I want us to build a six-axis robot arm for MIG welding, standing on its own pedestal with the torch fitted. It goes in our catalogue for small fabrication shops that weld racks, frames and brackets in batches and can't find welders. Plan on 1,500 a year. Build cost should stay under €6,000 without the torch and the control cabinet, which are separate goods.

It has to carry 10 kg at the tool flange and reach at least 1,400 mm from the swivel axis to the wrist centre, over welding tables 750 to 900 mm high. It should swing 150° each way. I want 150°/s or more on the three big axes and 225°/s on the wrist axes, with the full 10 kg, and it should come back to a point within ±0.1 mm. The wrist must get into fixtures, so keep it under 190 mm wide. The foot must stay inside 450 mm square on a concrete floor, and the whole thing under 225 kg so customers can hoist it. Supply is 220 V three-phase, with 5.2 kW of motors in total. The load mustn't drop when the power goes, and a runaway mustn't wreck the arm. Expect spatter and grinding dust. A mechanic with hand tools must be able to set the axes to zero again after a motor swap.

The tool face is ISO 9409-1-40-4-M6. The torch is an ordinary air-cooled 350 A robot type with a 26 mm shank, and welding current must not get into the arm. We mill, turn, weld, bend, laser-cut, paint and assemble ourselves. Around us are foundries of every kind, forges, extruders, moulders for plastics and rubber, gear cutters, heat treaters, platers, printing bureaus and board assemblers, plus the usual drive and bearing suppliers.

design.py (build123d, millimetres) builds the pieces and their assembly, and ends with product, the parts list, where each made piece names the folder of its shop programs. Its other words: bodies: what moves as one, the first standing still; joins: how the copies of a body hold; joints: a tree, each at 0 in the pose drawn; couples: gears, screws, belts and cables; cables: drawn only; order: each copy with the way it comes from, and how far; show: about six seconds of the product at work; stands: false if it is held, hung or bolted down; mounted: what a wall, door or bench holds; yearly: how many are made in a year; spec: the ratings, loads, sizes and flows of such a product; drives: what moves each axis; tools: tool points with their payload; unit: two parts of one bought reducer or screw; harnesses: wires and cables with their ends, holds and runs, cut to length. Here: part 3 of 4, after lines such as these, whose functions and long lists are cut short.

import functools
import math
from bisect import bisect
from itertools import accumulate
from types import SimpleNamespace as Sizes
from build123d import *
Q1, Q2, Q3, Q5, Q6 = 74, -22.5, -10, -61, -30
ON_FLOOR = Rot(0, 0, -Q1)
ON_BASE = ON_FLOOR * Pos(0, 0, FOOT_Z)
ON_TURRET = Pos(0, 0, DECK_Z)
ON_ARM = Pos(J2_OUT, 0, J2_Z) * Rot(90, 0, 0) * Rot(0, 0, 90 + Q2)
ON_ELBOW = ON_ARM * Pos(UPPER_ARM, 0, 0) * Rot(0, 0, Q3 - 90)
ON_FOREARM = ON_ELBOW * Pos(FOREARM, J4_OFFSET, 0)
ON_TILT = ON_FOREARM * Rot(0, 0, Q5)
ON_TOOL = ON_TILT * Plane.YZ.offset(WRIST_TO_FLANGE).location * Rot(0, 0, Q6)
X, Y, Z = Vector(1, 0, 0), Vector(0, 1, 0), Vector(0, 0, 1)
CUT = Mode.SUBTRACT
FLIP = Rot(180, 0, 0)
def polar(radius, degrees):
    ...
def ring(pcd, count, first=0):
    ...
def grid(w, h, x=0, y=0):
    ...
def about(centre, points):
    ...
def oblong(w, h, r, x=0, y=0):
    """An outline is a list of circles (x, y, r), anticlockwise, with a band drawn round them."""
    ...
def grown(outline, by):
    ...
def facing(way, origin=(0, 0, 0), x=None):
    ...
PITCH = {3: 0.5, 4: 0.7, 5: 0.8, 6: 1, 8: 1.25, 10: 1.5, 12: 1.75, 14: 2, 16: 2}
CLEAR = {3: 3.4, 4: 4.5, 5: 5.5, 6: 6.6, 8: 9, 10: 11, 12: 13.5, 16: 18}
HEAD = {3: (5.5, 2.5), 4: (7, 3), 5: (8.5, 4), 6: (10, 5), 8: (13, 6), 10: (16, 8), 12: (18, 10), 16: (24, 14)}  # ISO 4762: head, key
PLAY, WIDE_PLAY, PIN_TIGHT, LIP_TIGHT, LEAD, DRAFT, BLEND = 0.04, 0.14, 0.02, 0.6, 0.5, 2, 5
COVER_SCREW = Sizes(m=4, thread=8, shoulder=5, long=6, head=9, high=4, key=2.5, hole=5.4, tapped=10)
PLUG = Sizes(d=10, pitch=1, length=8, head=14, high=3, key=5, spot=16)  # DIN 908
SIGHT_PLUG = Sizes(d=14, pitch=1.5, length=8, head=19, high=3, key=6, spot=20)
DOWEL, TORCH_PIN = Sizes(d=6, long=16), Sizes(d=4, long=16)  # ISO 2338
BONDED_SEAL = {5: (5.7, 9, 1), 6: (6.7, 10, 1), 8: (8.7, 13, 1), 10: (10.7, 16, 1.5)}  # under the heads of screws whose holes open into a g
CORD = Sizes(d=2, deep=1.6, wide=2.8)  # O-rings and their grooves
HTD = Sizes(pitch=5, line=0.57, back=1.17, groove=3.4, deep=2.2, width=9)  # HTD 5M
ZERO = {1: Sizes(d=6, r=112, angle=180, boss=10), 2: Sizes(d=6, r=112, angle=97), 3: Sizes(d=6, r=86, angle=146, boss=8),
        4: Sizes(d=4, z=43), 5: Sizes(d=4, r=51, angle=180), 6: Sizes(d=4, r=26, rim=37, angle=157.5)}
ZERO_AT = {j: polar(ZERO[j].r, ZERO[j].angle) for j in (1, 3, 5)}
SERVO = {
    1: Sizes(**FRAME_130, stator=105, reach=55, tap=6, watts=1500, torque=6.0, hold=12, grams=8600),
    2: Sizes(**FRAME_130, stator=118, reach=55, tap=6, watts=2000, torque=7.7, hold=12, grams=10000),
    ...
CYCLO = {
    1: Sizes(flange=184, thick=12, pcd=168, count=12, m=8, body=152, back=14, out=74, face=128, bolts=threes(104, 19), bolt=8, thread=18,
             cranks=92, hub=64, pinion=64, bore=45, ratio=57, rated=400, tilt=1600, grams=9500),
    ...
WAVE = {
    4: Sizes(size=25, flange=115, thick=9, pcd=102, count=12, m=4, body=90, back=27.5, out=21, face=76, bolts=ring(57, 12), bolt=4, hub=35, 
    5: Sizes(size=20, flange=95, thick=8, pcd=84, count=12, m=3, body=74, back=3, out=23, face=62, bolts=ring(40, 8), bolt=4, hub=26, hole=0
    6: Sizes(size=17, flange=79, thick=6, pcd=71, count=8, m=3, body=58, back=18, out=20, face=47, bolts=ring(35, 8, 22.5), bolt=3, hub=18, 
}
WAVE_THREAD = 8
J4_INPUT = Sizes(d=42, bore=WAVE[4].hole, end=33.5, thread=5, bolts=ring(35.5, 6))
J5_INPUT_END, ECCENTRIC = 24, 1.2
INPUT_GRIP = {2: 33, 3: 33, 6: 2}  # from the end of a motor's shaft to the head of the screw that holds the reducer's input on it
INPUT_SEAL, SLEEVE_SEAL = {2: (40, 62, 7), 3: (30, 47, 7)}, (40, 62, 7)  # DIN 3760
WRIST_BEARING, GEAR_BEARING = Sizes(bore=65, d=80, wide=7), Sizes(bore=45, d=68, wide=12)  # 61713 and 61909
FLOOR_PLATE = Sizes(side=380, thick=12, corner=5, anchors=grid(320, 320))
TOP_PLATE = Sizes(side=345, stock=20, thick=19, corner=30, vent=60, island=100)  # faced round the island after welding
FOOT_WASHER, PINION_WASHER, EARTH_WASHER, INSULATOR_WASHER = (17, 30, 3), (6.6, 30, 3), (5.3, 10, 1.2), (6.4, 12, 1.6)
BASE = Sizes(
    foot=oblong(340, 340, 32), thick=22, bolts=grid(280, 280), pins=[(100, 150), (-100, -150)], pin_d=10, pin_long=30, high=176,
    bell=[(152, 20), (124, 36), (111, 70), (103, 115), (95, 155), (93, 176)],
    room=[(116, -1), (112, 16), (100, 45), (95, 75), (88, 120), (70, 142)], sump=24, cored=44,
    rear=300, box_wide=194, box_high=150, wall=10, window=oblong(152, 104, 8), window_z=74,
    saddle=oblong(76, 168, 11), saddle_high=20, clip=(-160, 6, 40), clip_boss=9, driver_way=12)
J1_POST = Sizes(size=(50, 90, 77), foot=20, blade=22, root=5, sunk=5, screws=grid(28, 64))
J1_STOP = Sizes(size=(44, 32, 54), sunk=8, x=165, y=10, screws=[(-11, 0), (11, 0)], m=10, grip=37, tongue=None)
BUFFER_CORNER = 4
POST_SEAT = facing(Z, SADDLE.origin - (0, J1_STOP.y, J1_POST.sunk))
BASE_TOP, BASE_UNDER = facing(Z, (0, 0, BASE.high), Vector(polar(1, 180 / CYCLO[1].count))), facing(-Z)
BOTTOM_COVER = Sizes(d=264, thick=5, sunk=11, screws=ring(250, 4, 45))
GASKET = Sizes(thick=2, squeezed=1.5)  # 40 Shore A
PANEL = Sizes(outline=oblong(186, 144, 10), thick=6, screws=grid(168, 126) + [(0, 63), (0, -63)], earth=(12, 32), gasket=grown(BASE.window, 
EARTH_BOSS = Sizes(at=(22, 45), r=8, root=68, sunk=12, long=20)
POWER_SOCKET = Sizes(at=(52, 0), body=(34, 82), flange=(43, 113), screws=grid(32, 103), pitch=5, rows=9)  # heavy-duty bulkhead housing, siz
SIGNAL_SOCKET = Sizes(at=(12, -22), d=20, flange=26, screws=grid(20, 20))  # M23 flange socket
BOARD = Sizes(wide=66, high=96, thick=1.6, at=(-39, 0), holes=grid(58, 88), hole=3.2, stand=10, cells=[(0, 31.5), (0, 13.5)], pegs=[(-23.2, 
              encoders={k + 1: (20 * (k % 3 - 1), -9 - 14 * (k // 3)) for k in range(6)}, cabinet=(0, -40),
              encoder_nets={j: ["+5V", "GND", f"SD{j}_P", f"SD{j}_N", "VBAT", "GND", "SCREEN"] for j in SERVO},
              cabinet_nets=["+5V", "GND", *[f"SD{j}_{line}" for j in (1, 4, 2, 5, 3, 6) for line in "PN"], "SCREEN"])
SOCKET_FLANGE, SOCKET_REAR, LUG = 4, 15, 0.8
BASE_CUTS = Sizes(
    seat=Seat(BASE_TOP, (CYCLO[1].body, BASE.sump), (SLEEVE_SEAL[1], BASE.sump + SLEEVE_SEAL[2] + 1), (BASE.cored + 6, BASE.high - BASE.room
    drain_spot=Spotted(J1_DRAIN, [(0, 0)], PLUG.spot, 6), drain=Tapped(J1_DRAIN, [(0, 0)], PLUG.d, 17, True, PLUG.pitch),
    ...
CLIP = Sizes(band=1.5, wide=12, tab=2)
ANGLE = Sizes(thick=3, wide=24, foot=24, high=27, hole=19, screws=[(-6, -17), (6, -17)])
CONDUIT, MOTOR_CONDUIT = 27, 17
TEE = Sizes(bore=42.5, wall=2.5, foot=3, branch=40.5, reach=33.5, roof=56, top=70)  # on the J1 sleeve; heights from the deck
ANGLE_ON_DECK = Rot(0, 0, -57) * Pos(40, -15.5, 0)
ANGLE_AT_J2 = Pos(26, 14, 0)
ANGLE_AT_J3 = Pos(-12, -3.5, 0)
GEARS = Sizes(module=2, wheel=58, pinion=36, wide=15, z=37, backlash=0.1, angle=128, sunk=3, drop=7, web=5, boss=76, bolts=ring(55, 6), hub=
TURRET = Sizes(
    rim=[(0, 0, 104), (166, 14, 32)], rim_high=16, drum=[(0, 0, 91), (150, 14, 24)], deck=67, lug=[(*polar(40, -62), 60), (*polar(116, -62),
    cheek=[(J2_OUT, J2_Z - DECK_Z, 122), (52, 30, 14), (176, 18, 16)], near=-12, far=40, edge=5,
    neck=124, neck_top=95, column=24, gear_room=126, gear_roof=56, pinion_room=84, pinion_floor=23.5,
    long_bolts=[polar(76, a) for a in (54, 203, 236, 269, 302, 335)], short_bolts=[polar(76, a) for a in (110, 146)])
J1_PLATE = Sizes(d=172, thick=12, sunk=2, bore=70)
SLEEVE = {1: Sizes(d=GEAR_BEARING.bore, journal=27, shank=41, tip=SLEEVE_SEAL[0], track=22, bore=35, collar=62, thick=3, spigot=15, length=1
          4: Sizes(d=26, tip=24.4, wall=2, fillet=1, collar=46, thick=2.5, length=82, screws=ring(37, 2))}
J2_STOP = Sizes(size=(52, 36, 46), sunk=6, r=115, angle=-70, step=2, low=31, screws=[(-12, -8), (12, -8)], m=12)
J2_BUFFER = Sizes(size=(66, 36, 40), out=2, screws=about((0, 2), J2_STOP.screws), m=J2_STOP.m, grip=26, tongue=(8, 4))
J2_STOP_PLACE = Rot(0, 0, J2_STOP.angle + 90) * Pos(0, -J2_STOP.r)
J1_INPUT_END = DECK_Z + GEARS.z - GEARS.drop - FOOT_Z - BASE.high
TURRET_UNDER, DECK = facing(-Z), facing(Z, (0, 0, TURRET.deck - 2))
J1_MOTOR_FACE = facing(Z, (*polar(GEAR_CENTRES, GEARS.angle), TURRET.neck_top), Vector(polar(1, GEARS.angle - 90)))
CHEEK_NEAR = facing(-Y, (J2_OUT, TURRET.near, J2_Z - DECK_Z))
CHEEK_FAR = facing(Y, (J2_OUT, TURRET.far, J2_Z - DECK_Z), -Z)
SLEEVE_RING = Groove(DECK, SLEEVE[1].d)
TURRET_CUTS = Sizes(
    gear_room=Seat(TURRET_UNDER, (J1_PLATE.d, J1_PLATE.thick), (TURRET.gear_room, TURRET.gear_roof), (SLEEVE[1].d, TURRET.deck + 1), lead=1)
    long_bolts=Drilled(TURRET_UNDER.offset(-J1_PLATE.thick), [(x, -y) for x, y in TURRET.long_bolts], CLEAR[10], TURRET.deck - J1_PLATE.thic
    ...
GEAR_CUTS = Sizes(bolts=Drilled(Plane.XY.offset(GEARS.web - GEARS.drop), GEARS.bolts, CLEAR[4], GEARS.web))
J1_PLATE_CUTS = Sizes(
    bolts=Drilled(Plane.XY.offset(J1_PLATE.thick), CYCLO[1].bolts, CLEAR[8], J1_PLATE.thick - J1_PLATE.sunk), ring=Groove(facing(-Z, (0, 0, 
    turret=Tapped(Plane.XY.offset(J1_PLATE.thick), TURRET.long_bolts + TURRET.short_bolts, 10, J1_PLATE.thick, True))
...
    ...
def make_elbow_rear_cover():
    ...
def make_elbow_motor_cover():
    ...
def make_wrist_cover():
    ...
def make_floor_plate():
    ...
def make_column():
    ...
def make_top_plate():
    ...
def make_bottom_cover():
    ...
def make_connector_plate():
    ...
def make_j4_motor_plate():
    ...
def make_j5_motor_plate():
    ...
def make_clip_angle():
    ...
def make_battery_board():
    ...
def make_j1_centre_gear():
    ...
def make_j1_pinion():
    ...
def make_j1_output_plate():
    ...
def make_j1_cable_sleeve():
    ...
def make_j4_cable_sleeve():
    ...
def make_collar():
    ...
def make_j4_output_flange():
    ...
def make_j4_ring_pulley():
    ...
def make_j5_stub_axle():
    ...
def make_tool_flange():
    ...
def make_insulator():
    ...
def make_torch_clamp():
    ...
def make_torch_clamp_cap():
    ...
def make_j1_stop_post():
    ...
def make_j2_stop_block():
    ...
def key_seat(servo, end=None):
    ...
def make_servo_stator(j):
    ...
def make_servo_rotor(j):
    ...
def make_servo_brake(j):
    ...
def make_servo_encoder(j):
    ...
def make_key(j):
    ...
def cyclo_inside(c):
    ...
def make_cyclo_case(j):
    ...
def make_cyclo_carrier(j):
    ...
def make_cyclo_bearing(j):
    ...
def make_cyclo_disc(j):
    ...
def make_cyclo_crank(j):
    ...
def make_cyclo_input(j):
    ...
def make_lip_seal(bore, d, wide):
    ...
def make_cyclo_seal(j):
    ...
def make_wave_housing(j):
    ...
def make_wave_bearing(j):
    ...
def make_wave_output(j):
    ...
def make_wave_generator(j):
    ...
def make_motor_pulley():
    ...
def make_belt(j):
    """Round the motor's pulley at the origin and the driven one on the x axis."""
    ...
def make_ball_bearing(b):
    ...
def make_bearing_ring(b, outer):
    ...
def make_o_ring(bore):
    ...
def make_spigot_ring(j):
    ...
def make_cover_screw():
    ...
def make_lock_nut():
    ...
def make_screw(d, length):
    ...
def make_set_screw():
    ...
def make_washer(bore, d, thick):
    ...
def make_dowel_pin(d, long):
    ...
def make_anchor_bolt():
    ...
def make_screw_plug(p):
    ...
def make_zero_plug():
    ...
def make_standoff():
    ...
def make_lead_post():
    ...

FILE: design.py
def make_conduit_tee():
    # Its two hinged halves snap shut round the laid harness; they are drawn as one
    t, side = TEE, facing(X, (0, 0, TEE.branch))
    with BuildPart() as tee:
        disc(t.bore + 2 * t.wall, t.foot, t.roof + t.wall)
        chamfer(tee.edges().group_by(Axis.Z)[-1], 1.5)
        disc(MOTOR_CONDUIT + 2 * t.wall, t.roof, t.top)
        disc(CONDUIT + 2 * t.wall - 2.4, 0, t.reach, side)
        disc(t.bore, t.foot, t.roof, mode=CUT)
        disc(MOTOR_CONDUIT, t.roof, t.top, mode=CUT)
        disc(CONDUIT, 0, t.reach, side, CUT)
    return tee.part


def make_hose_guide():
    g, eye = GUIDE, facing(X, GUIDE.eye)
    with BuildPart() as guide:
        pad(g.foot, 0, g.thick)
        disc(g.d, -g.wide / 2, g.wide / 2, eye)
        turn([(0, -g.wide), (g.bore + 12, -g.wide), (g.bore, -4), (g.bore, 4), (g.bore + 12, g.wide), (0, g.wide)], eye, CUT)
        rounds(g.screws, CLEAR[5], 0, g.thick, mode=CUT)
    return guide.part


def clip_eye(d):
    return 0, d / 2 + CLIP.band + 6.5, d / 2 + CLIP.band


def make_p_clip(d):
    eye = facing(X, clip_eye(d))
    with BuildPart() as clip:
        disc(d + 2 * CLIP.band - 0.2, -CLIP.wide / 2, CLIP.wide / 2, eye)
        disc(CLIP.wide, 0, CLIP.tab)
        prism(grid(CLIP.wide, eye.origin.Y, 0, eye.origin.Y / 2), 0, CLIP.tab)
        disc(d, -CLIP.wide, CLIP.wide, eye, CUT)
        disc(CLEAR[5], 0, CLIP.tab, mode=CUT)
    return clip.part


def make_conduit_gland():
    with BuildPart() as gland:
        turn([(0, 0), (GLAND.flange, 0), (GLAND.flange, GLAND.thick - 1), (GLAND.flange - 2, GLAND.thick), (GLAND.nut - 4, GLAND.thick), (GLAND.nut - 4, GLAND.high - 4), (CONDUIT + 6, GLAND.high), (0, GLAND.high)])
        prism(hexagon(GLAND.nut), GLAND.thick, GLAND.thick + 10)
        Hole(CONDUIT / 2)
        with Locations(*GLAND.screws):
            Hole(CLEAR[4] / 2)
    return gland.part


def make_power_socket():
    s = POWER_SOCKET
    with BuildPart() as housing:
        pad(oblong(*s.flange, 4), 0, SOCKET_FLANGE)
        pad(oblong(s.body[0] + 8, s.body[1] + 8, 5), 0, 28)
        pad(oblong(*s.body, 2), -SOCKET_REAR, 0)
        pad(oblong(*s.body, 2), 16, 28, mode=CUT)
        rounds(s.screws, CLEAR[4], 0, SOCKET_FLANGE, mode=CUT)
    return housing.part


def make_signal_socket():
    s = SIGNAL_SOCKET
    with BuildPart() as housing:
        pad(oblong(s.flange, s.flange, 3), 0, SOCKET_FLANGE)
        disc(s.d, -SOCKET_REAR, 22)
        disc(s.d - 3, 10, 22, mode=CUT)
        rounds(s.screws, CLEAR[3], 0, SOCKET_FLANGE, mode=CUT)
    return housing.part


def make_buffer(sizes):
    # The screws clamp a steel core, which is drawn as one with its jacket
    w, h, high = sizes.size
    with BuildPart() as buffer:
        pad(oblong(w, h, BUFFER_CORNER), 0, high)
        chamfer(buffer.edges().group_by(Axis.Z)[-1], 1.5)
        if sizes.tongue:
            prism(grid(sizes.tongue[0], h - 4), -sizes.tongue[1], 0)
        rounds(sizes.screws, CLEAR[sizes.m], 0, high, mode=CUT)
        rounds(sizes.screws, HEAD[sizes.m][0] + 1, sizes.grip, high, mode=CUT)
    return buffer.part


def make_hose_tie():
    bundle = [(0, 0, HOSE.arm_r), (*HOSE.at_tie, HOSE.d / 2)]
    with BuildPart() as tie:
        pad(grown(bundle, 1.5), -2.4, 2.4)
        prism(grid(8, 7, -24, 29), -3.5, 3.5)  # head
        prism(grid(44, 1.5, -46, 30), -2.4, 2.4)  # tail
        pad(bundle, -4, 4, mode=CUT)
    return tie.part


def torch_tip_plane():
    """Where the swan neck's bend ends, looking along the wire."""
    t = TORCH
    x, z = polar(t.radius, t.bend)
    return Plane((x - t.radius, 0, t.straight + z), x_dir=Y, z_dir=(-z, 0, x))


def make_torch_body():
    t, (top, bottom) = TORCH, TORCH.body
    with BuildPart() as torch:
        turn([(t.way, t.tail), (t.shank - 2, t.tail), (t.shank - PLAY, t.tail + 1), (t.shank - PLAY, bottom), (t.nut_d, bottom), (t.nut_d, t.nut - 3), (t.nut_d - 6, t.nut), (t.way, t.nut)])
    return torch.part


def make_shock_sensor():
    t, (top, bottom) = TORCH, TORCH.body
    with BuildPart() as sensor:
        turn([(t.shank - PLAY, top), (t.d - 6, top), (t.d - 6, top + 10), (t.d, top + 14), (t.d, bottom - 18), (t.d - 4, bottom - 15), (t.d, bottom - 12), (t.d - 6, bottom), (t.shank - PLAY, bottom)])
    return sensor.part


def make_swan_neck():
    t, end = TORCH, torch_tip_plane()
    with BuildPart() as neck:
        with BuildLine():
            Line((0, 0, t.nut), (0, 0, t.straight))
            TangentArc((0, 0, t.straight), end.origin, tangent=Z)
            Line(end.origin, end.offset(t.run).origin)
        with BuildSketch(Plane.XY.offset(t.nut)):
            Circle(t.neck / 2)
            Circle(t.way / 2, mode=CUT)
        sweep()
    return neck.part


def make_gas_nozzle():
    t = TORCH
    with BuildPart() as nozzle:
        turn([(t.way, 0), (t.nozzle, 0), (t.nozzle, t.nozzle_long - 16), (t.nozzle - 5, t.nozzle_long), (t.nozzle - 8, t.nozzle_long), (t.nozzle - 4, t.nozzle_long - 16), (t.nozzle - 4, 12),
              (9, 12), (9, 24), (6, t.nozzle_long - 1), (1.4, t.nozzle_long - 1), (1.4, 24), (t.way, 22)])
        disc(2.5, -6, 6, facing(X, (0, 0, 17)), CUT)  # gas ports round the contact tip
    return nozzle.part


def make_cable_plug(boot, d, long):
    with BuildPart() as plug:
        turn([(0, 0), (boot, 0), (boot, 0.3 * long), (0.85 * d, 0.6 * long), (d, 0.6 * long), (d, long), (0.8 * d, long), (0.8 * d, 0.8 * long), (0, 0.8 * long)])
    return plug.part


# ---------------------------------------------------------------- where the pieces sit
def up(z):
    return Pos(0, 0, z)


SEALED = up(GASKET.squeezed)
LANDS = {"panel": ON_BASE * BASE_CUTS.gasket.at.location, "rear": ON_ELBOW * ELBOW_REAR.location, "motor": ON_ELBOW * ELBOW_SIDE.location}
WRIST_LANDS = [ON_FOREARM * side.location for side in WRIST_SIDE.values()]
AT_PANEL = LANDS["panel"] * SEALED
AT_BOARD = AT_PANEL * Pos(*BOARD.at, -BOARD.stand) * Rot(0, 180, 0)
AT_EARTHS = [AT_PANEL * Pos(*PANEL.earth) * FLIP, ON_BASE * BASE_CUTS.earth.at.location * Pos(*EARTH_BOSS.at)]
AT_BOTTOM = ON_BASE * up(BOTTOM_COVER.sunk - BOTTOM_COVER.thick)
AT_REDUCER = {1: ON_BASE * BASE_TOP.location, 2: ON_TURRET * CHEEK_NEAR.location, 3: ON_ELBOW * J3_SEAT.location, 4: ON_ELBOW * ELBOW_FRONT.location,
              5: ON_FOREARM * up(FORE.floor + WAVE[5].thick) * FLIP, 6: ON_TILT * TILT_FRONT.location}
AT_OUTPUT = {1: ON_TURRET * up(J1_PLATE.sunk - CYCLO[1].out), **{j: ON_ARM * HUB_FACE[j].location * FLIP * up(ARM.sunk - CYCLO[j].out) for j in (2, 3)},
             4: AT_REDUCER[4], 5: AT_REDUCER[5] * Rot(0, 0, -Q5), 6: AT_REDUCER[6] * Rot(0, 0, Q6)}
AT_PLATE = {4: ON_ELBOW * J4_MOTOR_FACE.location, 5: ON_FOREARM * Pos(-BELT[5].centres, 0, FORE.floor)}
AT_MOTOR = {1: ON_TURRET * J1_MOTOR_FACE.location * FLIP, 2: ON_TURRET * CHEEK_FAR.location * FLIP, 3: ON_ELBOW * J3_MOTOR_FACE.location * FLIP,
            4: AT_PLATE[4] * Rot(0, 0, 90), 5: AT_PLATE[5], 6: AT_REDUCER[6] * up(-WAVE[6].back) * Rot(0, 0, -90)}
AT_GEAR = ON_TURRET * up(GEARS.z) * Rot(0, 0, GEARS.angle + 180 / GEARS.wheel)
AT_PINION = AT_MOTOR[1] * up(TURRET.neck_top - GEARS.z) * FLIP
AT_INPUT = {1: AT_GEAR * up(-GEARS.drop - J1_INPUT_END), **{j: AT_MOTOR[j] * up(MOTOR_BEHIND[j]) for j in (2, 3)}, 4: AT_REDUCER[4], 5: AT_REDUCER[5], 6: AT_MOTOR[6] * up(WAVE[6].back)}
AT_END_SCREW = {j: AT_MOTOR[j] * up(SERVO[j].reach + grip) for j, grip in INPUT_GRIP.items()}
AT_PULLEYS = [*[AT_MOTOR[j] * up(BELT[j].level - PULLEY.track) for j in BELT], ON_FOREARM * up(FORE.floor + BELT[5].level + PULLEY.track) * FLIP]
AT_GEAR_BEARING = AT_GEAR * up(GEARS.wide - GEAR_BEARING.wide)
AT_RING_PULLEY = AT_REDUCER[4] * up(RING_PULLEY.sunk - J4_INPUT.end) * FLIP
AT_J4_FLANGE = AT_REDUCER[4] * up(WAVE[4].out)
AT_J1_STOP = ON_TURRET * Pos(J1_STOP.x, J1_STOP.y, J1_STOP.sunk) * FLIP
AT_J2_STOP = AT_REDUCER[2] * J2_STOP_PLACE * up(-J2_STOP.sunk)
AT_J3_STOP = ON_ARM * J3_STOP_FACE.location * up(-J3_STOP.sunk)

AT_TEE = ON_TURRET * DECK.location * Rot(0, 0, ANGLE_ON_DECK.orientation.Z)
AT_GUIDE = ON_ELBOW * ELBOW_SIDE.location * GUIDE.place
AT_LEAD_POST = ON_TILT * Rot(0, 0, LEAD_POST.angle) * Pos(LEAD_POST.r, 0, TILT.floor) * FLIP
AT_STUB = ON_FOREARM * WRIST_FLOOR[-1].location
AT_ZERO_PLUG = ON_FOREARM * Pos(*ZERO_AT[5], FORE.floor)
AT_TORCH = ON_TOOL * Pos(TORCH.x, 0, 0)
AT_CLAMP = AT_TORCH * up(CLAMP.z)
AT_NOZZLE = AT_TORCH * torch_tip_plane().offset(TORCH.run).location
AT_SEAL = {2: AT_MOTOR[2] * up(TURRET_CUTS.j2_pilot.steps[1][1] - INPUT_SEAL[2][2]), 3: AT_MOTOR[3] * up(ELBOW_CUTS.j3_pilot.steps[1][1] - INPUT_SEAL[3][2])}
AT_SLEEVE_SEAL = AT_REDUCER[1] * up(-BASE_CUTS.seat.steps[1][1])
FACE_RINGS = {"J1 output": (ON_TURRET, J1_PLATE_CUTS.ring), "Turret": (ON_TURRET, TURRET_CUTS.plate_ring), "J1 motor": (ON_TURRET, TURRET_CUTS.motor_ring),
              "J1 sleeve": (ON_TURRET, SLEEVE_RING), "J2 output": (ON_ARM, ARM_CUTS.ring_2), "J3 output": (ON_ARM, ARM_CUTS.ring_3),
              "J6 output": (ON_TOOL, FLANGE_CUTS.ring)}  # they close the faces round the grease rooms
AT_RING = {name: frame * groove.at.location * up(CORD.d / 2 - CORD.deep) for name, (frame, groove) in FACE_RINGS.items()}
AT_ANGLES = {"deck": ON_TURRET * DECK.location * ANGLE_ON_DECK,
             "arm foot": ON_ARM * HUB_FLOOR[2].location * ANGLE_AT_J2, "arm head": ON_ARM * HUB_FLOOR[3].location * ANGLE_AT_J3}


def holes(frame, cut, lift=0):
    return [frame * cut.at.location * Pos(x, y, lift) for x, y in cut.points]


def on_angle(name, tilt):
    return AT_ANGLES[name] * facing(Y, (0, 0, ANGLE.hole), -X).location * Rot(0, 0, tilt)


AT_PLUGS = [*holes(ON_TURRET, TURRET_CUTS.fill), *holes(ON_BASE, BASE_CUTS.drain), *holes(ON_TURRET, TURRET_CUTS.j2_plugs),
            *holes(ON_TURRET, TURRET_CUTS.vent), *holes(ON_ELBOW, ELBOW_CUTS.fill), *holes(ON_ELBOW, ELBOW_CUTS.vent)]
CLIPS = {  # bore, body, place
    "base": (17, "base", ON_BASE * Pos(BASE.clip)),
    "deck": (CONDUIT, "turret", on_angle("deck", 0)),
    "cheek": (MOTOR_CONDUIT, "turret", holes(ON_TURRET, TURRET_CUTS.clip)[0] * Rot(0, 0, 135)),
    "arm foot": (CONDUIT, "upper arm", on_angle("arm foot", 32)),
    "arm head": (CONDUIT, "upper arm", on_angle("arm head", -45)),
    "elbow": (9, "elbow", holes(ON_ELBOW, ELBOW_CUTS.clip)[0] * Rot(0, 0, 180)),
    "J5": (6, "forearm", holes(ON_FOREARM, FORE_CUTS.clips)[0] * Rot(0, 0, 180)),
    "J6": (6, "forearm", holes(ON_FOREARM, FORE_CUTS.clips)[1]),
}
AT_NUTS = [CLIPS[name][2] * up(-ANGLE.thick) * FLIP for name in AT_ANGLES]
AT_COVER_SCREWS = {"rear": holes(ON_ELBOW, ELBOW_CUTS.rear_cover), "motor": holes(ON_ELBOW, ELBOW_CUTS.side_cover),
                   "belt": holes(ON_FOREARM, FORE_CUTS.cover_belt), "cable": holes(ON_FOREARM, FORE_CUTS.cover_cable)}
EYES = {name: place * Pos(clip_eye(d)) for name, (d, _, place) in CLIPS.items()}
AT_HOSE_PLUG = Plane((*HOSE.plug_at, HOSE.plug[1] / 2), x_dir=Z, z_dir=(-4, 3, 0)).location
AT_SENSOR_PLUG = ON_TOOL * Plane((-20, 10, 228), x_dir=Y, z_dir=(1, 0, 3)).location
WET_SEATS = {  # thread and places of the screws that need a bonded seal
    "pinion room": (10, [ON_TURRET * Pos(*p, TURRET.pinion_floor) for p in TURRET.short_bolts]),
    **{f"J{j} output": (CYCLO[j].bolt, [ON_ARM * HUB_FACE[j].location * FLIP * Pos(*p, ARM.ledge[j] - ARM.inner[j]) for p in HIGH_BOLTS[j]]) for j in HUBS},
    **{f"J{j} well": (CYCLO[j].bolt, holes(ON_ARM, cut)) for j, cut in ((2, ARM_CUTS.heads_2), (3, ARM_CUTS.heads_3))},
    **{f"J{j} input": (SERVO[j].tap, [AT_END_SCREW[j]]) for j in INPUT_SEAL},
}


def on_seals(name, long, link):
    d, places = WET_SEATS[name]
    return {name: (d, long, link, [place * up(BONDED_SEAL[d][2]) for place in places])}


# Class 12.9, zinc flake; in aluminium and in the motors' shafts they are tightened as class 8.8. Each goes in with threadlocker, which also seals a tapped hole that opens into a housing.
# In the insulator's laminate and on plastics they are tightened to 0.2 N m (M3), 1 N m (M5) and 1.4 N m (M6) only.
SCREWS = {  # thread, length, body, places
    "foot": (16, 40, "base", holes(ON_BASE, BASE_CUTS.spots, FOOT_WASHER[2])),
    "bottom cover": (5, 12, "base", holes(ON_BASE, BASE_CUTS.cover, BOTTOM_COVER.thick)),
    "panel": (5, 16, "base", holes(ON_BASE, BASE_CUTS.panel, PANEL.thick)),
    "power socket": (4, 8, "base", [AT_PANEL * Pos(*p, PANEL.thick + SOCKET_FLANGE) for p in about(POWER_SOCKET.at, POWER_SOCKET.screws)]),
    "signal socket": (3, 8, "base", [AT_PANEL * Pos(*p, PANEL.thick + SOCKET_FLANGE) for p in about(SIGNAL_SOCKET.at, SIGNAL_SOCKET.screws)]),
    "board": (3, 6, "base", [AT_BOARD * Pos(*p, BOARD.thick) for p in BOARD.holes]),
    "J1 post": (10, 45, "base", holes(ON_BASE, BASE_CUTS.post, J1_POST.foot)),
    "J1 case": (8, 25, "base", holes(ON_BASE, BASE_CUTS.case, CYCLO[1].thick)),
    "J1 output": (8, 25, "turret", [ON_TURRET * Pos(*p, J1_PLATE.thick) for p in CYCLO[1].bolts]),
    "centre gear": (4, 12, "J1 gear", holes(AT_GEAR, GEAR_CUTS.bolts)),
    "deck": (10, 65, "turret", holes(ON_TURRET, TURRET_CUTS.spots)),
    **on_seals("pinion room", 25, "turret"),
    "pinion": (6, 20, "J1 rotor", [AT_PINION * FLIP * up(PINION_WASHER[2])]),
    "J1 motor": (8, 25, "turret", holes(ON_TURRET, TURRET_CUTS.j1_motor, SERVO[1].flange)),
    "J1 stop": (J1_STOP.m, 55, "turret", holes(ON_TURRET, TURRET_CUTS.j1_stop, J1_STOP.grip)),
    "J2 case": (8, 30, "turret", holes(ON_TURRET, TURRET_CUTS.j2_case, CYCLO[2].thick)),
    "J2 motor": (8, 25, "turret", holes(ON_TURRET, TURRET_CUTS.j2_motor, SERVO[2].flange)),
    "J1 sleeve": (3, 8, "turret", holes(ON_TURRET, TURRET_CUTS.sleeve, SLEEVE[1].thick)),
    "J2 stop": (J2_STOP.m, 90, "turret", holes(ON_TURRET, TURRET_CUTS.j2_stop, J2_STOP.size[2] + J2_BUFFER.grip)),
    **on_seals("J2 output", 70, "upper arm"), **on_seals("J3 output", 55, "upper arm"), **on_seals("J2 well", 25, "upper arm"), **on_seals("J3 well", 25, "upper arm"),
    "J3 stop": (J3_STOP.m, 25, "upper arm", holes(ON_ARM, ARM_CUTS.stop, J3_STOP.grip)),
    "J3 case": (6, 25, "elbow", holes(ON_ELBOW, ELBOW_CUTS.j3_case, CYCLO[3].thick)),
    "J3 motor": (6, 20, "elbow", holes(ON_ELBOW, ELBOW_CUTS.j3_motor, SERVO[3].flange)),
    "J4 case": (4, 25, "elbow", holes(AT_REDUCER[4], COLLAR_CUTS.bolts)),
    "ring pulley": (3, 16, "J4 input", holes(AT_RING_PULLEY, RING_PULLEY_CUTS.bolts)),
    **{f"J{j} motor": (SERVO[j].m, long, link, [AT_MOTOR[j] * Pos(*p, -SERVO[j].flange) * FLIP for p in ring(SERVO[j].pcd, 4, 45)])
       for j, long, link in ((4, 16, "elbow"), (5, 12, "forearm"), (6, 12, "tilt body"))},
    **on_seals("J2 input", 45, "J2 rotor"), **on_seals("J3 input", 45, "J3 rotor"), "J6 input": (SERVO[6].tap, 8, "J6 rotor", [AT_END_SCREW[6]]),
    "J4 plate": (6, 20, "elbow", holes(ON_ELBOW, ELBOW_CUTS.post_seats, MOTOR_PLATE[4].thick)),
    "J4 jack": (JACK.m, JACK.long, "elbow", holes(ON_ELBOW, ELBOW_CUTS.jack)),
    "hose guide": (5, 16, "elbow", holes(ON_ELBOW, ELBOW_CUTS.guide, GUIDE.thick)),
    "gland": (4, 12, "elbow", holes(ON_ELBOW, ELBOW_CUTS.gland, GLAND.thick)),
    "J4 sleeve": (3, 8, "forearm", holes(AT_J4_FLANGE, J4_FLANGE_CUTS.sleeve, SLEEVE[4].thick)),
    "J4 output": (4, 16, "forearm", holes(AT_J4_FLANGE, J4_FLANGE_CUTS.bolts)),
    "forearm": (6, 25, "forearm", holes(AT_J4_FLANGE, J4_FLANGE_CUTS.forearm, FORE.grip)),
    "J5 case": (3, 16, "forearm", holes(ON_FOREARM, FORE_CUTS.j5_case, WAVE[5].thick)),
    "J5 plate": (5, 12, "forearm", holes(ON_FOREARM, FORE_CUTS.plate, MOTOR_PLATE[5].thick)),
    "stub": (4, 12, "forearm", holes(ON_FOREARM, FORE_CUTS.stub, STUB.thick)),
    "J5 output": (4, 12, "tilt body", [ON_TILT * TILT_FLOOR.location * Pos(*p) for p in WAVE[5].bolts]),
    "J6 case": (3, 12, "tilt body", holes(ON_TILT, TILT_CUTS.j6_case, WAVE[6].thick)),
    "flange": (3, 10, "flange", holes(ON_TOOL, FLANGE_CUTS.heads)),
    "insulator": (6, 16, "flange", holes(ON_TOOL, INSULATOR_CUTS.heads, INSULATOR_WASHER[2])),
    "bracket": (5, 20, "flange", holes(ON_TOOL, BRACKET_CUTS.spots)),
    "clamp": (5, 16, "flange", holes(ON_TOOL, BRACKET_CUTS.clamp_spots)),
    "clamp cap": (4, 25, "flange", holes(AT_CLAMP, CAP_CUTS.heads)),
    **{f"{name} angle": (5, 12, CLIPS[name][1], [place * Pos(*p, ANGLE.thick) for p in ANGLE.screws]) for name, place in AT_ANGLES.items()},
    **{f"{name} clip": (5, 12 if name in AT_ANGLES else 10, link, [place * up(CLIP.tab)]) for name, (_, link, place) in CLIPS.items()},
}


def screws(d, length):
    return [place * make_screw(d, length) for m, long, _, places in SCREWS.values() if (m, long) == (d, length) for place in places]


def copies(piece, places):
    return [place * piece for place in places]


def clips(d):
    return copies(make_p_clip(d), [place for bore, _, place in CLIPS.values() if bore == d])


def bonded_seals(d):
    return copies(make_washer(*BONDED_SEAL[d]), [place for m, places in WET_SEATS.values() if m == d for place in places])


def keys(*axes):
    return [AT_MOTOR[j] * key_seat(SERVO[j]).location for j in axes]


def main_bearings(j):
    return copies(make_cyclo_bearing(j), [AT_REDUCER[j] * up(z) for z in cyclo_inside(CYCLO[j]).races])


def cycloid_discs(j):
    i = cyclo_inside(CYCLO[j])
    return copies(make_cyclo_disc(j), [AT_OUTPUT[j] * up(i.low + i.disc / 2), AT_OUTPUT[j] * up(i.high - i.disc / 2) * FLIP])


def crankshafts(j):
    return copies(make_cyclo_crank(j), [AT_OUTPUT[j] * Pos(*p) for p in ring(CYCLO[j].cranks, 3)])


if __name__ == "__main__":
    assembly = Compound(children=[
        ON_FLOOR * make_floor_plate(),  # Floor plate-1
        *copies(make_anchor_bolt(), [ON_FLOOR * Pos(*p, FLOOR_PLATE.thick) for p in FLOOR_PLATE.anchors]),  # Anchor bolt
        ON_FLOOR * up(FLOOR_PLATE.thick) * make_column(),  # Column-1
        ON_BASE * up(-TOP_PLATE.thick) * make_top_plate(),  # Top plate-1
        *copies(make_dowel_pin(BASE.pin_d, BASE.pin_long), [ON_BASE * Pos(*p, -BASE.pin_long / 2) for p in BASE.pins]),  # Foot pin
        ON_BASE * make_base(),  # Base-1
        *copies(make_washer(*FOOT_WASHER), holes(ON_BASE, BASE_CUTS.spots)),  # Foot washer
        ON_BASE * POST_SEAT.location * make_j1_stop_post(),  # J1 stop post-1
        AT_BOTTOM * make_bottom_cover(),  # Bottom cover-1
        LANDS["panel"] * make_gasket(PANEL),  # Panel gasket-1
        AT_PANEL * make_connector_plate(),  # Connector plate-1
        AT_PANEL * Pos(*POWER_SOCKET.at, PANEL.thick) * make_power_socket(),  # Power socket-1
        AT_PANEL * Pos(*SIGNAL_SOCKET.at, PANEL.thick) * make_signal_socket(),  # Signal socket-1
        *copies(make_washer(*EARTH_WASHER), AT_EARTHS),  # Earth lock washer
        *copies(make_screw(5, 8), [place * up(EARTH_WASHER[2] + LUG) for place in AT_EARTHS]),  # Earth screw
        *copies(make_standoff(), [AT_BOARD * Pos(*p, -BOARD.stand) for p in BOARD.holes]),  # Standoff
        AT_BOARD * make_battery_board(),  # Battery board-1
        ON_TURRET * make_j1_output_plate(),  # J1 output plate-1
        AT_GEAR * make_j1_centre_gear(),  # J1 centre gear-1
        AT_GEAR_BEARING * make_ball_bearing(GEAR_BEARING),  # J1 gear bearing-1
        AT_PINION * make_j1_pinion(),  # J1 pinion-1
        AT_PINION * FLIP * make_washer(*PINION_WASHER),  # Pinion washer-1
        ON_TURRET * make_turret(),  # Turret-1
        ON_TURRET * DECK.location * make_j1_cable_sleeve(),  # J1 cable sleeve-1
        AT_TEE * make_conduit_tee(),  # Conduit tee-1
        AT_J1_STOP * make_buffer(J1_STOP),  # J1 stop buffer-1
        AT_J2_STOP * make_j2_stop_block(),  # J2 stop block-1
        AT_J2_STOP * Pos(0, -J2_BUFFER.out, J2_STOP.size[2]) * make_buffer(J2_BUFFER),  # J2 stop buffer-1
        AT_SLEEVE_SEAL * make_lip_seal(*SLEEVE_SEAL),  # J1 sleeve seal-1
        AT_RING["J1 output"] * make_o_ring(J1_PLATE_CUTS.ring.bore),  # J1 output O-ring-1
        AT_RING["Turret"] * make_o_ring(TURRET_CUTS.plate_ring.bore),  # Turret O-ring-1
        AT_RING["J1 motor"] * make_o_ring(TURRET_CUTS.motor_ring.bore),  # J1 motor O-ring-1
        AT_RING["J1 sleeve"] * make_o_ring(SLEEVE_RING.bore),  # J1 sleeve O-ring-1
        AT_RING["J2 output"] * make_o_ring(ARM_CUTS.ring_2.bore),  # J2 output O-ring-1
        AT_RING["J3 output"] * make_o_ring(ARM_CUTS.ring_3.bore),  # J3 output O-ring-1
        AT_RING["J6 output"] * make_o_ring(FLANGE.ring),  # J6 output O-ring-1
        *bonded_seals(5),  # Bonded seal M5
        *bonded_seals(6),  # Bonded seal M6
        *bonded_seals(8),  # Bonded seal M8
        *bonded_seals(10),  # Bonded seal M10
        AT_SEAL[2] * make_lip_seal(*INPUT_SEAL[2]),  # J2 input seal-1
        ON_ARM * make_upper_arm(),  # Upper arm-1
        AT_J3_STOP * make_buffer(J3_STOP),  # J3 stop buffer-1
        ON_ELBOW * make_elbow_housing(),  # Elbow housing-1
        AT_SEAL[3] * make_lip_seal(*INPUT_SEAL[3]),  # J3 input seal-1
        ON_ELBOW * GLAND_FACE.location * make_conduit_gland(),  # Conduit gland-1
        LANDS["rear"] * make_gasket(REAR_COVER),  # Rear gasket-1
        LANDS["rear"] * SEALED * make_elbow_rear_cover(),  # Elbow rear cover-1
        LANDS["motor"] * make_gasket(SIDE_COVER),  # Side gasket-1
        LANDS["motor"] * SEALED * make_elbow_motor_cover(),  # Elbow motor cover-1
        AT_PLATE[4] * make_j4_motor_plate(),  # J4 motor plate-1
        AT_RING_PULLEY * make_j4_ring_pulley(),  # J4 ring pulley-1
        AT_PLATE[4] * up(BELT[4].level) * make_belt(4),  # J4 belt-1
        AT_REDUCER[4] * make_collar(),  # Collar-1
        AT_J4_FLANGE * make_j4_output_flange(),  # J4 output flange-1
        AT_J4_FLANGE * up(J4_FLANGE.web) * make_j4_cable_sleeve(),  # J4 cable sleeve-1
        ON_FOREARM * make_forearm(),  # Forearm-1
        AT_ZERO_PLUG * make_zero_plug(),  # Zero plug-1
        AT_PLATE[5] * make_j5_motor_plate(),  # J5 motor plate-1
        *copies(make_motor_pulley(), AT_PULLEYS),  # Pulley
        *copies(make_set_screw(), [place * SET_SCREW.at.location for place in AT_PULLEYS]),  # Set screw
        AT_PLATE[5] * up(BELT[5].level) * make_belt(5),  # J5 belt-1
        AT_STUB * make_j5_stub_axle(),  # J5 stub axle-1
        ON_FOREARM * up(-TILT.half) * make_bearing_ring(WRIST_BEARING, False),  # J5 bearing inner ring-1
        ON_TILT * up(-TILT.half) * make_bearing_ring(WRIST_BEARING, True),  # J5 bearing outer ring-1
        *copies(make_gasket(WRIST_COVER), WRIST_LANDS),  # Wrist gasket
        *copies(make_wrist_cover(), [land * SEALED for land in WRIST_LANDS]),  # Wrist cover
        ON_TILT * make_tilt_body(),  # Tilt body-1
        AT_LEAD_POST * Rot(0, 0, 30) * make_lead_post(),  # Lead post-1
        ON_TOOL * make_tool_flange(),  # Tool flange-1
        *copies(make_dowel_pin(DOWEL.d, DOWEL.long), holes(ON_TOOL, FLANGE_CUTS.pin, -DOWEL.long / 2) + holes(AT_J4_FLANGE, J4_FLANGE_CUTS.pin, -DOWEL.long / 2)),  # Dowel pin
        *copies(make_dowel_pin(TORCH_PIN.d, TORCH_PIN.long), [p for cut in (BRACKET_CUTS.pins, BRACKET_CUTS.clamp_pins) for p in holes(ON_TOOL, cut, -TORCH_PIN.long / 2)]),  # Bracket pin
        ON_TOOL * make_insulator(),  # Insulator-1
        *copies(make_washer(*INSULATOR_WASHER), holes(ON_TOOL, INSULATOR_CUTS.heads)),  # Insulator washer
        ON_TOOL * make_torch_bracket(),  # Torch bracket-1
        AT_CLAMP * make_torch_clamp(),  # Torch clamp-1
        AT_CLAMP * make_torch_clamp_cap(),  # Torch clamp cap-1
        AT_TORCH * make_torch_body(),  # Torch body-1
        AT_TORCH * make_shock_sensor(),  # Shock sensor-1
        AT_TORCH * make_swan_neck(),  # Swan neck-1
        AT_NOZZLE * make_gas_nozzle(),  # Gas nozzle-1
        AT_HOSE_PLUG * make_cable_plug(*HOSE.plug),  # Torch cable plug-1
        AT_SENSOR_PLUG * make_cable_plug(*TORCH.plug),  # Sensor plug-1
        ON_FOREARM * Plane.YZ.offset(HOSE.tie_x).location * make_hose_tie(),  # Cable tie-1
        AT_GUIDE * make_hose_guide(),  # Hose guide-1
        *copies(make_screw_plug(PLUG), AT_PLUGS),  # Grease plug
        ON_ELBOW * Pos(ELBOW.plug) * make_screw_plug(SIGHT_PLUG),  # Belt port plug-1
        *copies(make_clip_angle(), AT_ANGLES.values()),  # Clip angle
        *copies(make_lock_nut(), AT_NUTS),  # Lock nut
        *copies(make_cover_screw(), sum(AT_COVER_SCREWS.values(), [])),  # Cover screw
        *copies(make_key(1), keys(1, 2)),  # Key 6x32
        *copies(make_key(3), keys(3)),  # Key 6x20
        *copies(make_key(4), [*keys(4, 5), AT_INPUT[5] * FLIP * key_seat(SERVO[5], J5_INPUT_END).location]),  # Key 5x16
        *copies(make_key(6), keys(6)),  # Key 3x10
        AT_MOTOR[1] * make_servo_stator(1),  # J1 motor stator-1
        AT_MOTOR[1] * make_servo_rotor(1),  # J1 motor rotor-1
        AT_MOTOR[1] * make_servo_brake(1),  # J1 motor brake-1
        AT_MOTOR[1] * make_servo_encoder(1),  # J1 motor encoder-1
        AT_REDUCER[1] * make_cyclo_case(1),  # J1 reducer case-1
        AT_OUTPUT[1] * make_cyclo_carrier(1),  # J1 reducer carrier-1
        AT_INPUT[1] * make_cyclo_input(1),  # J1 reducer input-1
        *main_bearings(1),  # J1 reducer bearing
        *cycloid_discs(1),  # J1 cycloid disc
        *crankshafts(1),  # J1 crankshaft

        AT_REDUCER[1] * up(cyclo_inside(CYCLO[1]).top) * FLIP * make_cyclo_seal(1),  # J1 reducer seal-1
        AT_REDUCER[1] * up(cyclo_inside(CYCLO[1]).groove) * make_spigot_ring(1),  # J1 reducer O-ring-1
        AT_MOTOR[2] * make_servo_stator(2),  # J2 motor stator-1
        AT_MOTOR[2] * make_servo_rotor(2),  # J2 motor rotor-1
        AT_MOTOR[2] * make_servo_brake(2),  # J2 motor brake-1
        AT_MOTOR[2] * make_servo_encoder(2),  # J2 motor encoder-1
        AT_REDUCER[2] * make_cyclo_case(2),  # J2 reducer case-1
        AT_OUTPUT[2] * make_cyclo_carrier(2),  # J2 reducer carrier-1
        AT_INPUT[2] * make_cyclo_input(2),  # J2 reducer input-1
        *main_bearings(2),  # J2 reducer bearing
        *cycloid_discs(2),  # J2 cycloid disc
        *crankshafts(2),  # J2 crankshaft
        AT_REDUCER[2] * up(cyclo_inside(CYCLO[2]).top) * FLIP * make_cyclo_seal(2),  # J2 reducer seal-1
        AT_REDUCER[2] * up(cyclo_inside(CYCLO[2]).groove) * make_spigot_ring(2),  # J2 reducer O-ring-1
        AT_MOTOR[3] * make_servo_stator(3),  # J3 motor stator-1
        AT_MOTOR[3] * make_servo_rotor(3),  # J3 motor rotor-1
        AT_MOTOR[3] * make_servo_brake(3),  # J3 motor brake-1
        AT_MOTOR[3] * make_servo_encoder(3),  # J3 motor encoder-1
        AT_REDUCER[3] * make_cyclo_case(3),  # J3 reducer case-1
        AT_OUTPUT[3] * make_cyclo_carrier(3),  # J3 reducer carrier-1
        AT_INPUT[3] * make_cyclo_input(3),  # J3 reducer input-1
        *main_bearings(3),  # J3 reducer bearing
        *cycloid_discs(3),  # J3 cycloid disc
        *crankshafts(3),  # J3 crankshaft
        AT_REDUCER[3] * up(cyclo_inside(CYCLO[3]).top) * FLIP * make_cyclo_seal(3),  # J3 reducer seal-1
        AT_REDUCER[3] * up(cyclo_inside(CYCLO[3]).groove) * make_spigot_ring(3),  # J3 reducer O-ring-1
        AT_MOTOR[4] * make_servo_stator(4),  # J4 motor stator-1
        AT_MOTOR[4] * make_servo_rotor(4),  # J4 motor rotor-1
        AT_MOTOR[4] * make_servo_brake(4),  # J4 motor brake-1
        AT_MOTOR[4] * make_servo_encoder(4),  # J4 motor encoder-1
        AT_REDUCER[4] * make_wave_housing(4),  # J4 reducer housing-1
        AT_REDUCER[4] * make_wave_bearing(4),  # J4 reducer bearing-1
        AT_OUTPUT[4] * make_wave_output(4),  # J4 flexspline-1
        AT_INPUT[4] * make_wave_generator(4),  # J4 wave generator-1
        AT_MOTOR[5] * make_servo_stator(5),  # J5 motor stator-1
        AT_MOTOR[5] * make_servo_rotor(5),  # J5 motor rotor-1
        AT_MOTOR[5] * make_servo_brake(5),  # J5 motor brake-1
        AT_MOTOR[5] * make_servo_encoder(5),  # J5 motor encoder-1
        AT_REDUCER[5] * make_wave_housing(5),  # J5 reducer housing-1
        AT_REDUCER[5] * make_wave_bearing(5),  # J5 reducer bearing-1
        AT_OUTPUT[5] * make_wave_output(5),  # J5 flexspline-1
        AT_INPUT[5] * make_wave_generator(5),  # J5 wave generator-1
        AT_MOTOR[6] * make_servo_stator(6),  # J6 motor stator-1
        AT_MOTOR[6] * make_servo_rotor(6),  # J6 motor rotor-1
        AT_MOTOR[6] * make_servo_brake(6),  # J6 motor brake-1
        AT_MOTOR[6] * make_servo_encoder(6),  # J6 motor encoder-1
        AT_REDUCER[6] * make_wave_housing(6),  # J6 reducer housing-1
        AT_REDUCER[6] * make_wave_bearing(6),  # J6 reducer bearing-1
        AT_OUTPUT[6] * make_wave_output(6),  # J6 flexspline-1
        AT_INPUT[6] * make_wave_generator(6),  # J6 wave generator-1
        *clips(6),  # P-clip 6
        *clips(9),  # P-clip 9
        *clips(MOTOR_CONDUIT),  # P-clip 17
        *clips(CONDUIT),  # P-clip 27
        *screws(3, 6),  # Screw M3x6
        *screws(3, 8),  # Screw M3x8
        *screws(3, 10),  # Screw M3x10
        *screws(3, 12),  # Screw M3x12
        *screws(3, 16),  # Screw M3x16
        *screws(4, 8),  # Screw M4x8
        *screws(4, 12),  # Screw M4x12
        *screws(4, 16),  # Screw M4x16
        *screws(4, 25),  # Screw M4x25
        *screws(5, 8),  # Screw M5x8
        *screws(5, 10),  # Screw M5x10
        *screws(5, 12),  # Screw M5x12
        *screws(5, 16),  # Screw M5x16
        *screws(5, 20),  # Screw M5x20
        *screws(5, 45),  # Screw M5x45
        *screws(6, 16),  # Screw M6x16
        *screws(6, 20),  # Screw M6x20
        *screws(6, 25),  # Screw M6x25
        *screws(6, 45),  # Screw M6x45
        *screws(8, 25),  # Screw M8x25
        *screws(8, 30),  # Screw M8x30
        *screws(8, 55),  # Screw M8x55
        *screws(10, 25),  # Screw M10x25
        *screws(10, 45),  # Screw M10x45
        *screws(10, 55),  # Screw M10x55
        *screws(10, 65),  # Screw M10x65
        *screws(10, 70),  # Screw M10x70
        *screws(12, 90),  # Screw M12x90
        *screws(16, 40),  # Screw M16x40
    ])


# ---------------------------------------------------------------- the product
def spot(frame, *point):
    return [round(v, 3) for v in (frame * Pos(*point)).position] if point else spot(frame, 0, 0, 0)


def way(frame, *direction):
    return [round(v, 5) for v in ((frame * Pos(*(direction or (0, 0, 1)))).position - frame.position).normalized()]


def screw_names(*sets):
    count, names = {}, []
    for name, (d, long, _, places) in SCREWS.items():
        first = count.get((d, long), 0)
        count[d, long] = first + len(places)
        names += [f"Screw M{d}x{long}-{first + k + 1}" for k in range(len(places)) if name in sets]
    return names


def seal_names(*sets):
    owners = {d: [name for name, (m, places) in WET_SEATS.items() if m == d for _ in places] for d in BONDED_SEAL}
    return [f"Bonded seal M{d}-{n}" for d in owners for n, name in enumerate(owners[d], 1) if name in sets]


def clip_name(name):
    d = CLIPS[name][0]
    return f"P-clip {d}-{[n for n in CLIPS if CLIPS[n][0] == d].index(name) + 1}"


def angle_name(name):
    return f"Clip angle-{list(AT_ANGLES).index(name) + 1}"


def nut_name(name):
    return f"Lock nut-{list(AT_ANGLES).index(name) + 1}"


def cover_screws(*covers):
    owners = [name for name, places in AT_COVER_SCREWS.items() for _ in places]
    return [f"Cover screw-{n}" for n, name in enumerate(owners, 1) if name in covers]


def some(piece, *numbers):
    return [f"{piece}-{n}" for n in numbers]


def stator(j):
    return [f"J{j} motor {part}-1" for part in ("stator", "brake", "encoder")]


def motor(j):
    return [*stator(j), f"J{j} motor rotor-1"]


def case(j):
    if j in CYCLO:
        return [f"J{j} reducer case-1", f"J{j} reducer seal-1", f"J{j} reducer O-ring-1", *some(f"J{j} reducer bearing", 1, 2)]
    return [f"J{j} reducer housing-1", f"J{j} reducer bearing-1"]


def output(j):
    if j in CYCLO:
        return [f"J{j} reducer carrier-1", *some(f"J{j} cycloid disc", 1, 2), *some(f"J{j} crankshaft", 1, 2, 3)]
    return [f"J{j} flexspline-1"]


def fast_side(j):
    return f"J{j} reducer input-1" if j in CYCLO else f"J{j} wave generator-1"


def reducer(j):
    return [*case(j), *output(j), fast_side(j)]


def small_parts(link):
    held = [name for name in CLIPS if CLIPS[name][1] == link]
    sets = [name for name in SCREWS if SCREWS[name][2] == link]
    return [*screw_names(*sets), *seal_names(*sets), *map(clip_name, held), *[part(name) for name in held if name in AT_ANGLES for part in (angle_name, nut_name)]]


def threads(points, d, z0, z1, male=False, pitch=None):
    return [{"male": male, "d": d, "pitch": pitch or PITCH[d], "from": [x, y, z0], "to": [x, y, z1]} for x, y in points]


def bought(name, finish, material, grams=None, threads=None, **more):
    return {"bought": name, "finish": finish, "material": material, **({"grams": round(grams, 1)} if grams else {}), **({"threads": threads} if threads else {}), **more}


RED, BLACK, YELLOW, BRIGHT, ALLOY = "#d3123a paint", "#1b1c1f paint", "#c9ae55 plastic", "bright steel", "alloy steel"
CENTRE = [(0, 0)]
MADE = {
    "Floor plate": ("mild steel S235", "#9b9793 paint"), "Column": ("mild steel S235", BLACK), "Top plate": ("mild steel S235", BLACK),
    "Base": ("cast iron", BLACK), "Bottom cover": ("mild steel S235", "zinc steel"), "Connector plate": ("mild steel S235", BLACK), "Battery board": ("FR4", "green plastic"),
    "J1 stop post": ("mild steel S235", "blackened steel"),
    "J1 output plate": ("steel C45", "blackened steel"), "J1 centre gear": ("case-hardening steel 16MnCr5", "steel"), "J1 pinion": ("case-hardening steel 16MnCr5", "steel"),
    "Turret": ("ductile iron", RED), "J1 cable sleeve": ("steel C45", "blackened steel"), "J2 stop block": ("steel C45", "#c9ae55 paint"),
    "Upper arm": ("ductile iron", RED), "Clip angle": ("mild steel S235", "zinc steel"),
    "Elbow housing": ("aluminium A356", RED), "Elbow rear cover": ("ABS V0", "#26282b plastic"), "Elbow motor cover": ("ABS V0", "#1b1c1f plastic"),
    "J4 motor plate": ("mild steel S235", "zinc steel"), "J4 ring pulley": ("aluminium 6061-T6", "aluminium"), "Collar": ("aluminium 6061-T6", BLACK),
    "J4 output flange": ("aluminium 6061-T6", "aluminium"), "J4 cable sleeve": ("acetal (POM)", "white plastic"),
    "Forearm": ("aluminium A356", RED), "J5 motor plate": ("mild steel S235", "zinc steel"), "J5 stub axle": ("aluminium 7075-T6", "aluminium"), "Wrist cover": ("ABS V0", "#1b1c1f plastic"),
    "Tilt body": ("aluminium A356", RED), "Tool flange": ("steel C45", BRIGHT), "Insulator": ("phenolic laminate", "black plastic"),
    "Torch bracket": ("aluminium A356", "aluminium"), "Torch clamp": ("aluminium 6061-T6", "aluminium"), "Torch clamp cap": ("aluminium 6061-T6", "aluminium"),
    **{f"{name} gasket": ("rubber NBR", "black rubber") for name in ("Panel", "Rear", "Side", "Wrist")},
}


def servo_pieces(j):
    s = SERVO[j]
    name = f"AC servo motor {s.side} flange, 220 V, {s.watts} W, {s.torque} N m, to 3600 rpm, with 24 V {s.hold} N m spring brake and 17-bit multi-turn encoder"
    return {f"J{j} motor stator": bought(name, BLACK, "steel", 0.55 * s.grams),
            f"J{j} motor rotor": bought(name, BRIGHT, "steel", 0.22 * s.grams, s.tap and threads(CENTRE, s.tap, s.reach, s.reach - 3 * s.tap)),
            f"J{j} motor brake": bought(name, BLACK, "steel", 0.19 * s.grams), f"J{j} motor encoder": bought(name, BLACK, "aluminium", 0.04 * s.grams)}


def cyclo_pieces(j):
    c = CYCLO[j]
    name = f"two-stage cycloidal reducer, {'hollow, ' * bool(c.bore)}flange {c.flange}, {c.ratio} to 1, {c.rated} N m, with angular-contact main bearings for {c.tilt} N m of tilt"
    return {f"J{j} reducer case": bought(name, BRIGHT if j == 1 else "blackened steel", ALLOY, 0.32 * c.grams),
            f"J{j} reducer carrier": bought(name, "grey steel", ALLOY, 0.36 * c.grams, threads(c.bolts, c.bolt, c.out, c.out - c.thread)),
            f"J{j} reducer input": bought(name, BRIGHT, ALLOY, c.bore and 0.06 * c.grams, c.bore and threads(GEARS.bolts, 4, J1_INPUT_END, J1_INPUT_END - WAVE_THREAD)),
            f"J{j} reducer bearing": bought(name, "ground steel", "bearing steel", 0.035 * c.grams), f"J{j} cycloid disc": bought(name, BRIGHT, "bearing steel", 0.065 * c.grams),
            f"J{j} crankshaft": bought(name, "blackened steel", ALLOY, 0.02 * c.grams),
            f"J{j} reducer seal": bought(name, "black rubber", "rubber NBR"), f"J{j} reducer O-ring": bought(name, "black rubber", "rubber NBR")}


def wave_pieces(j):
    w = WAVE[j]
    name = f"strain wave reducer, {dict(zip(WAVE, ('hollow hat type', 'flat', 'gearhead')))[j]} size {w.size}, {w.ratio} to 1, {w.rated} N m, with crossed roller bearing for {w.tilt} N m of tilt"
    return {f"J{j} reducer housing": bought(name, BRIGHT, ALLOY, 0.62 * w.grams, j == 6 and threads(ring(SERVO[j].pcd, 4, 45), SERVO[j].m, -w.back, WAVE_THREAD + 1 - w.back)),
            f"J{j} reducer bearing": bought(name, "ground steel", "bearing steel"),
            f"J{j} flexspline": bought(name, "grey steel", ALLOY, 0.24 * w.grams, threads(w.bolts, w.bolt, w.out, w.out - WAVE_THREAD)),
            f"J{j} wave generator": bought(name, BRIGHT, ALLOY, 0.11 * w.grams, j == 4 and threads(J4_INPUT.bolts, 3, -J4_INPUT.end, J4_INPUT.thread - J4_INPUT.end))}


MIG = "air-cooled robot MIG torch 350 A with shock sensor, hose pack and Euro plug"
SLIM_BEARING = "sealed deep groove ball bearing 61713-2RS, 65 x 80 x 7"
PIECES = {
    **{name: {"folder": name.lower().replace(" ", "_"), "material": material, "finish": finish} for name, (material, finish) in MADE.items()},
    **{name: piece for j in SERVO for name, piece in {**servo_pieces(j), **(cyclo_pieces if j in CYCLO else wave_pieces)(j)}.items()},
    **{f"Screw M{d}x{long}": {"bought": f"ISO4762 M{d}x{long}", "finish": "zinc steel"} for d, long, _, _ in SCREWS.values()},
    **{f"P-clip {d}": bought(f"rubber-lined P-clip DIN 3016 for {d} mm, band 12 wide, M5 hole", "zinc steel", "steel", 3 + d / 2) for d, _, _ in CLIPS.values()},
    **{f"Key {s.key}x{s.key_long}": bought(f"parallel key DIN 6885 A {s.key} x {s.key} x {s.key_long}", "steel", "steel") for s in SERVO.values()},
    **{f"{name} seal": bought("rotary shaft seal {} x {} x {}, type A, nbr".format(*size), "black rubber", "rubber NBR")
       for name, size in (("J1 sleeve", SLEEVE_SEAL), ("J2 input", INPUT_SEAL[2]), ("J3 input", INPUT_SEAL[3]))},
    **{f"{name} O-ring": bought(f"ORING {groove.bore}x{CORD.d}", "black rubber", "rubber NBR") for name, (_, groove) in FACE_RINGS.items()},
    "Cover screw": bought("shoulder screw 5 x 6, M4, 12.9, zinc flake", "zinc steel", "alloy steel 12.9", 3.4, threads(CENTRE, COVER_SCREW.m, -2, -COVER_SCREW.thread, True)),
    "Lock nut": {"bought": "ISO7040 M5", "finish": "zinc steel"},
    **{f"J{j} belt": bought(f"timing belt HTD 5M, 9 wide, endless, {HTD.pitch * b.teeth} long, {b.teeth} teeth", "black rubber", "rubber", flexible=True) for j, b in BELT.items()},
    "Pulley": bought("timing pulley HTD 5M, 24 teeth, 9 mm belt, hub and one flange, bore 14, keyway", "aluminium", "aluminium", None,
                     [{"male": False, "d": SET_SCREW.d, "pitch": PITCH[SET_SCREW.d], "from": spot(SET_SCREW.at.location), "to": spot(SET_SCREW.at.location, 0, 0, -SET_SCREW.long)}]),
    "Set screw": {"bought": "ISO4026 M4x6"}, "Foot washer": {"bought": "ISO7089 M16"}, "Dowel pin": {"bought": "ISO2338 6x16"}, "Foot pin": {"bought": "ISO2338 10x30"},
    "Bracket pin": {"bought": "ISO2338 4x16"},
    **{f"Bonded seal M{d}": bought("bonded sealing washer {} x {} x {}, self-centring".format(*size), "zinc steel", "steel") for d, size in BONDED_SEAL.items()},
    "Anchor bolt": bought("concrete screw anchor 16 x 130, flanged hexagon head", "zinc steel", "steel", hosted=True),
    "Earth screw": {"bought": "ISO4762 M5x8", "finish": "brass"}, "Earth lock washer": bought("serrated lock washer DIN 6798 A 5.3", "zinc steel", "steel"),
    "Insulator washer": {"bought": "ISO7089 M6"}, "Pinion washer": bought("shaft end washer 6.6 x 30 x 3", "blackened steel", "steel"),
    "Grease plug": bought("screw plug DIN 908 M10 x 1 with sealing ring", "zinc steel", "steel", None, threads(CENTRE, PLUG.d, 0, -PLUG.length, True, PLUG.pitch)),
    "Belt port plug": bought("screw plug M14 x 1.5 with collar and sealing ring", "zinc steel", "steel", None, threads(CENTRE, SIGHT_PLUG.d, 0, -SIGHT_PLUG.length, True, SIGHT_PLUG.pitch)),
    "Zero plug": bought(f"push-in rubber sealing plug with pull head, for a {ZERO[5].d} mm hole", "black rubber", "rubber NBR"),
    "Lead post": bought("hexagon standoff M4 x 80, stud 5", "zinc steel", "steel", None, threads(CENTRE, LEAD_POST.m, 0, -LEAD_POST.stud, True)),
    "Standoff": bought("hexagon standoff M3 x 10, stud 6", "brass", "brass", None, threads(CENTRE, 3, 0, -PANEL.thick, True) + threads(CENTRE, 3, BOARD.stand, BOARD.stand - 6)),
    "Power socket": bought("heavy-duty modular bulkhead socket, size 16 B, 250 V, 9 crimp contacts of 40 A, 24 of 10 A and a leading earth contact, with flange gasket", "grey paint", "aluminium", 260),
    "Signal socket": bought("M23 flange socket, 17 solder contacts, screened, with flange gasket", "nickel", "brass", 45),
    "Conduit gland": bought(f"flanged conduit gland for {CONDUIT} mm", "chrome", "aluminium"),
    "Conduit tee": bought("hinged clip-on tee for corrugated conduits of 42.5, 27 and 17 mm", "black plastic", "PA6 V0"),
    "Hose guide": bought("hinged gliding hose holder, bore 38", "black plastic", "PA6"),
    "J1 stop buffer": bought("polyurethane stop buffer 44 x 32 x 54 on a steel core and foot", YELLOW, "hard polyurethane", 260),
    "J2 stop buffer": bought("polyurethane stop buffer 66 x 36 x 44 on a steel core with a tongue", "black plastic", "hard polyurethane", 340),
    "J3 stop buffer": bought("polyurethane stop buffer 28 x 58 x 22 on a steel core and foot", "black plastic", "hard polyurethane", 150),
    "J1 gear bearing": bought("deep groove ball bearing 61909, 45 x 68 x 12", "ground steel", "bearing steel", 135),
    "J5 bearing inner ring": bought(SLIM_BEARING, "ground steel", "bearing steel", 32), "J5 bearing outer ring": bought(SLIM_BEARING, "ground steel", "bearing steel", 36),
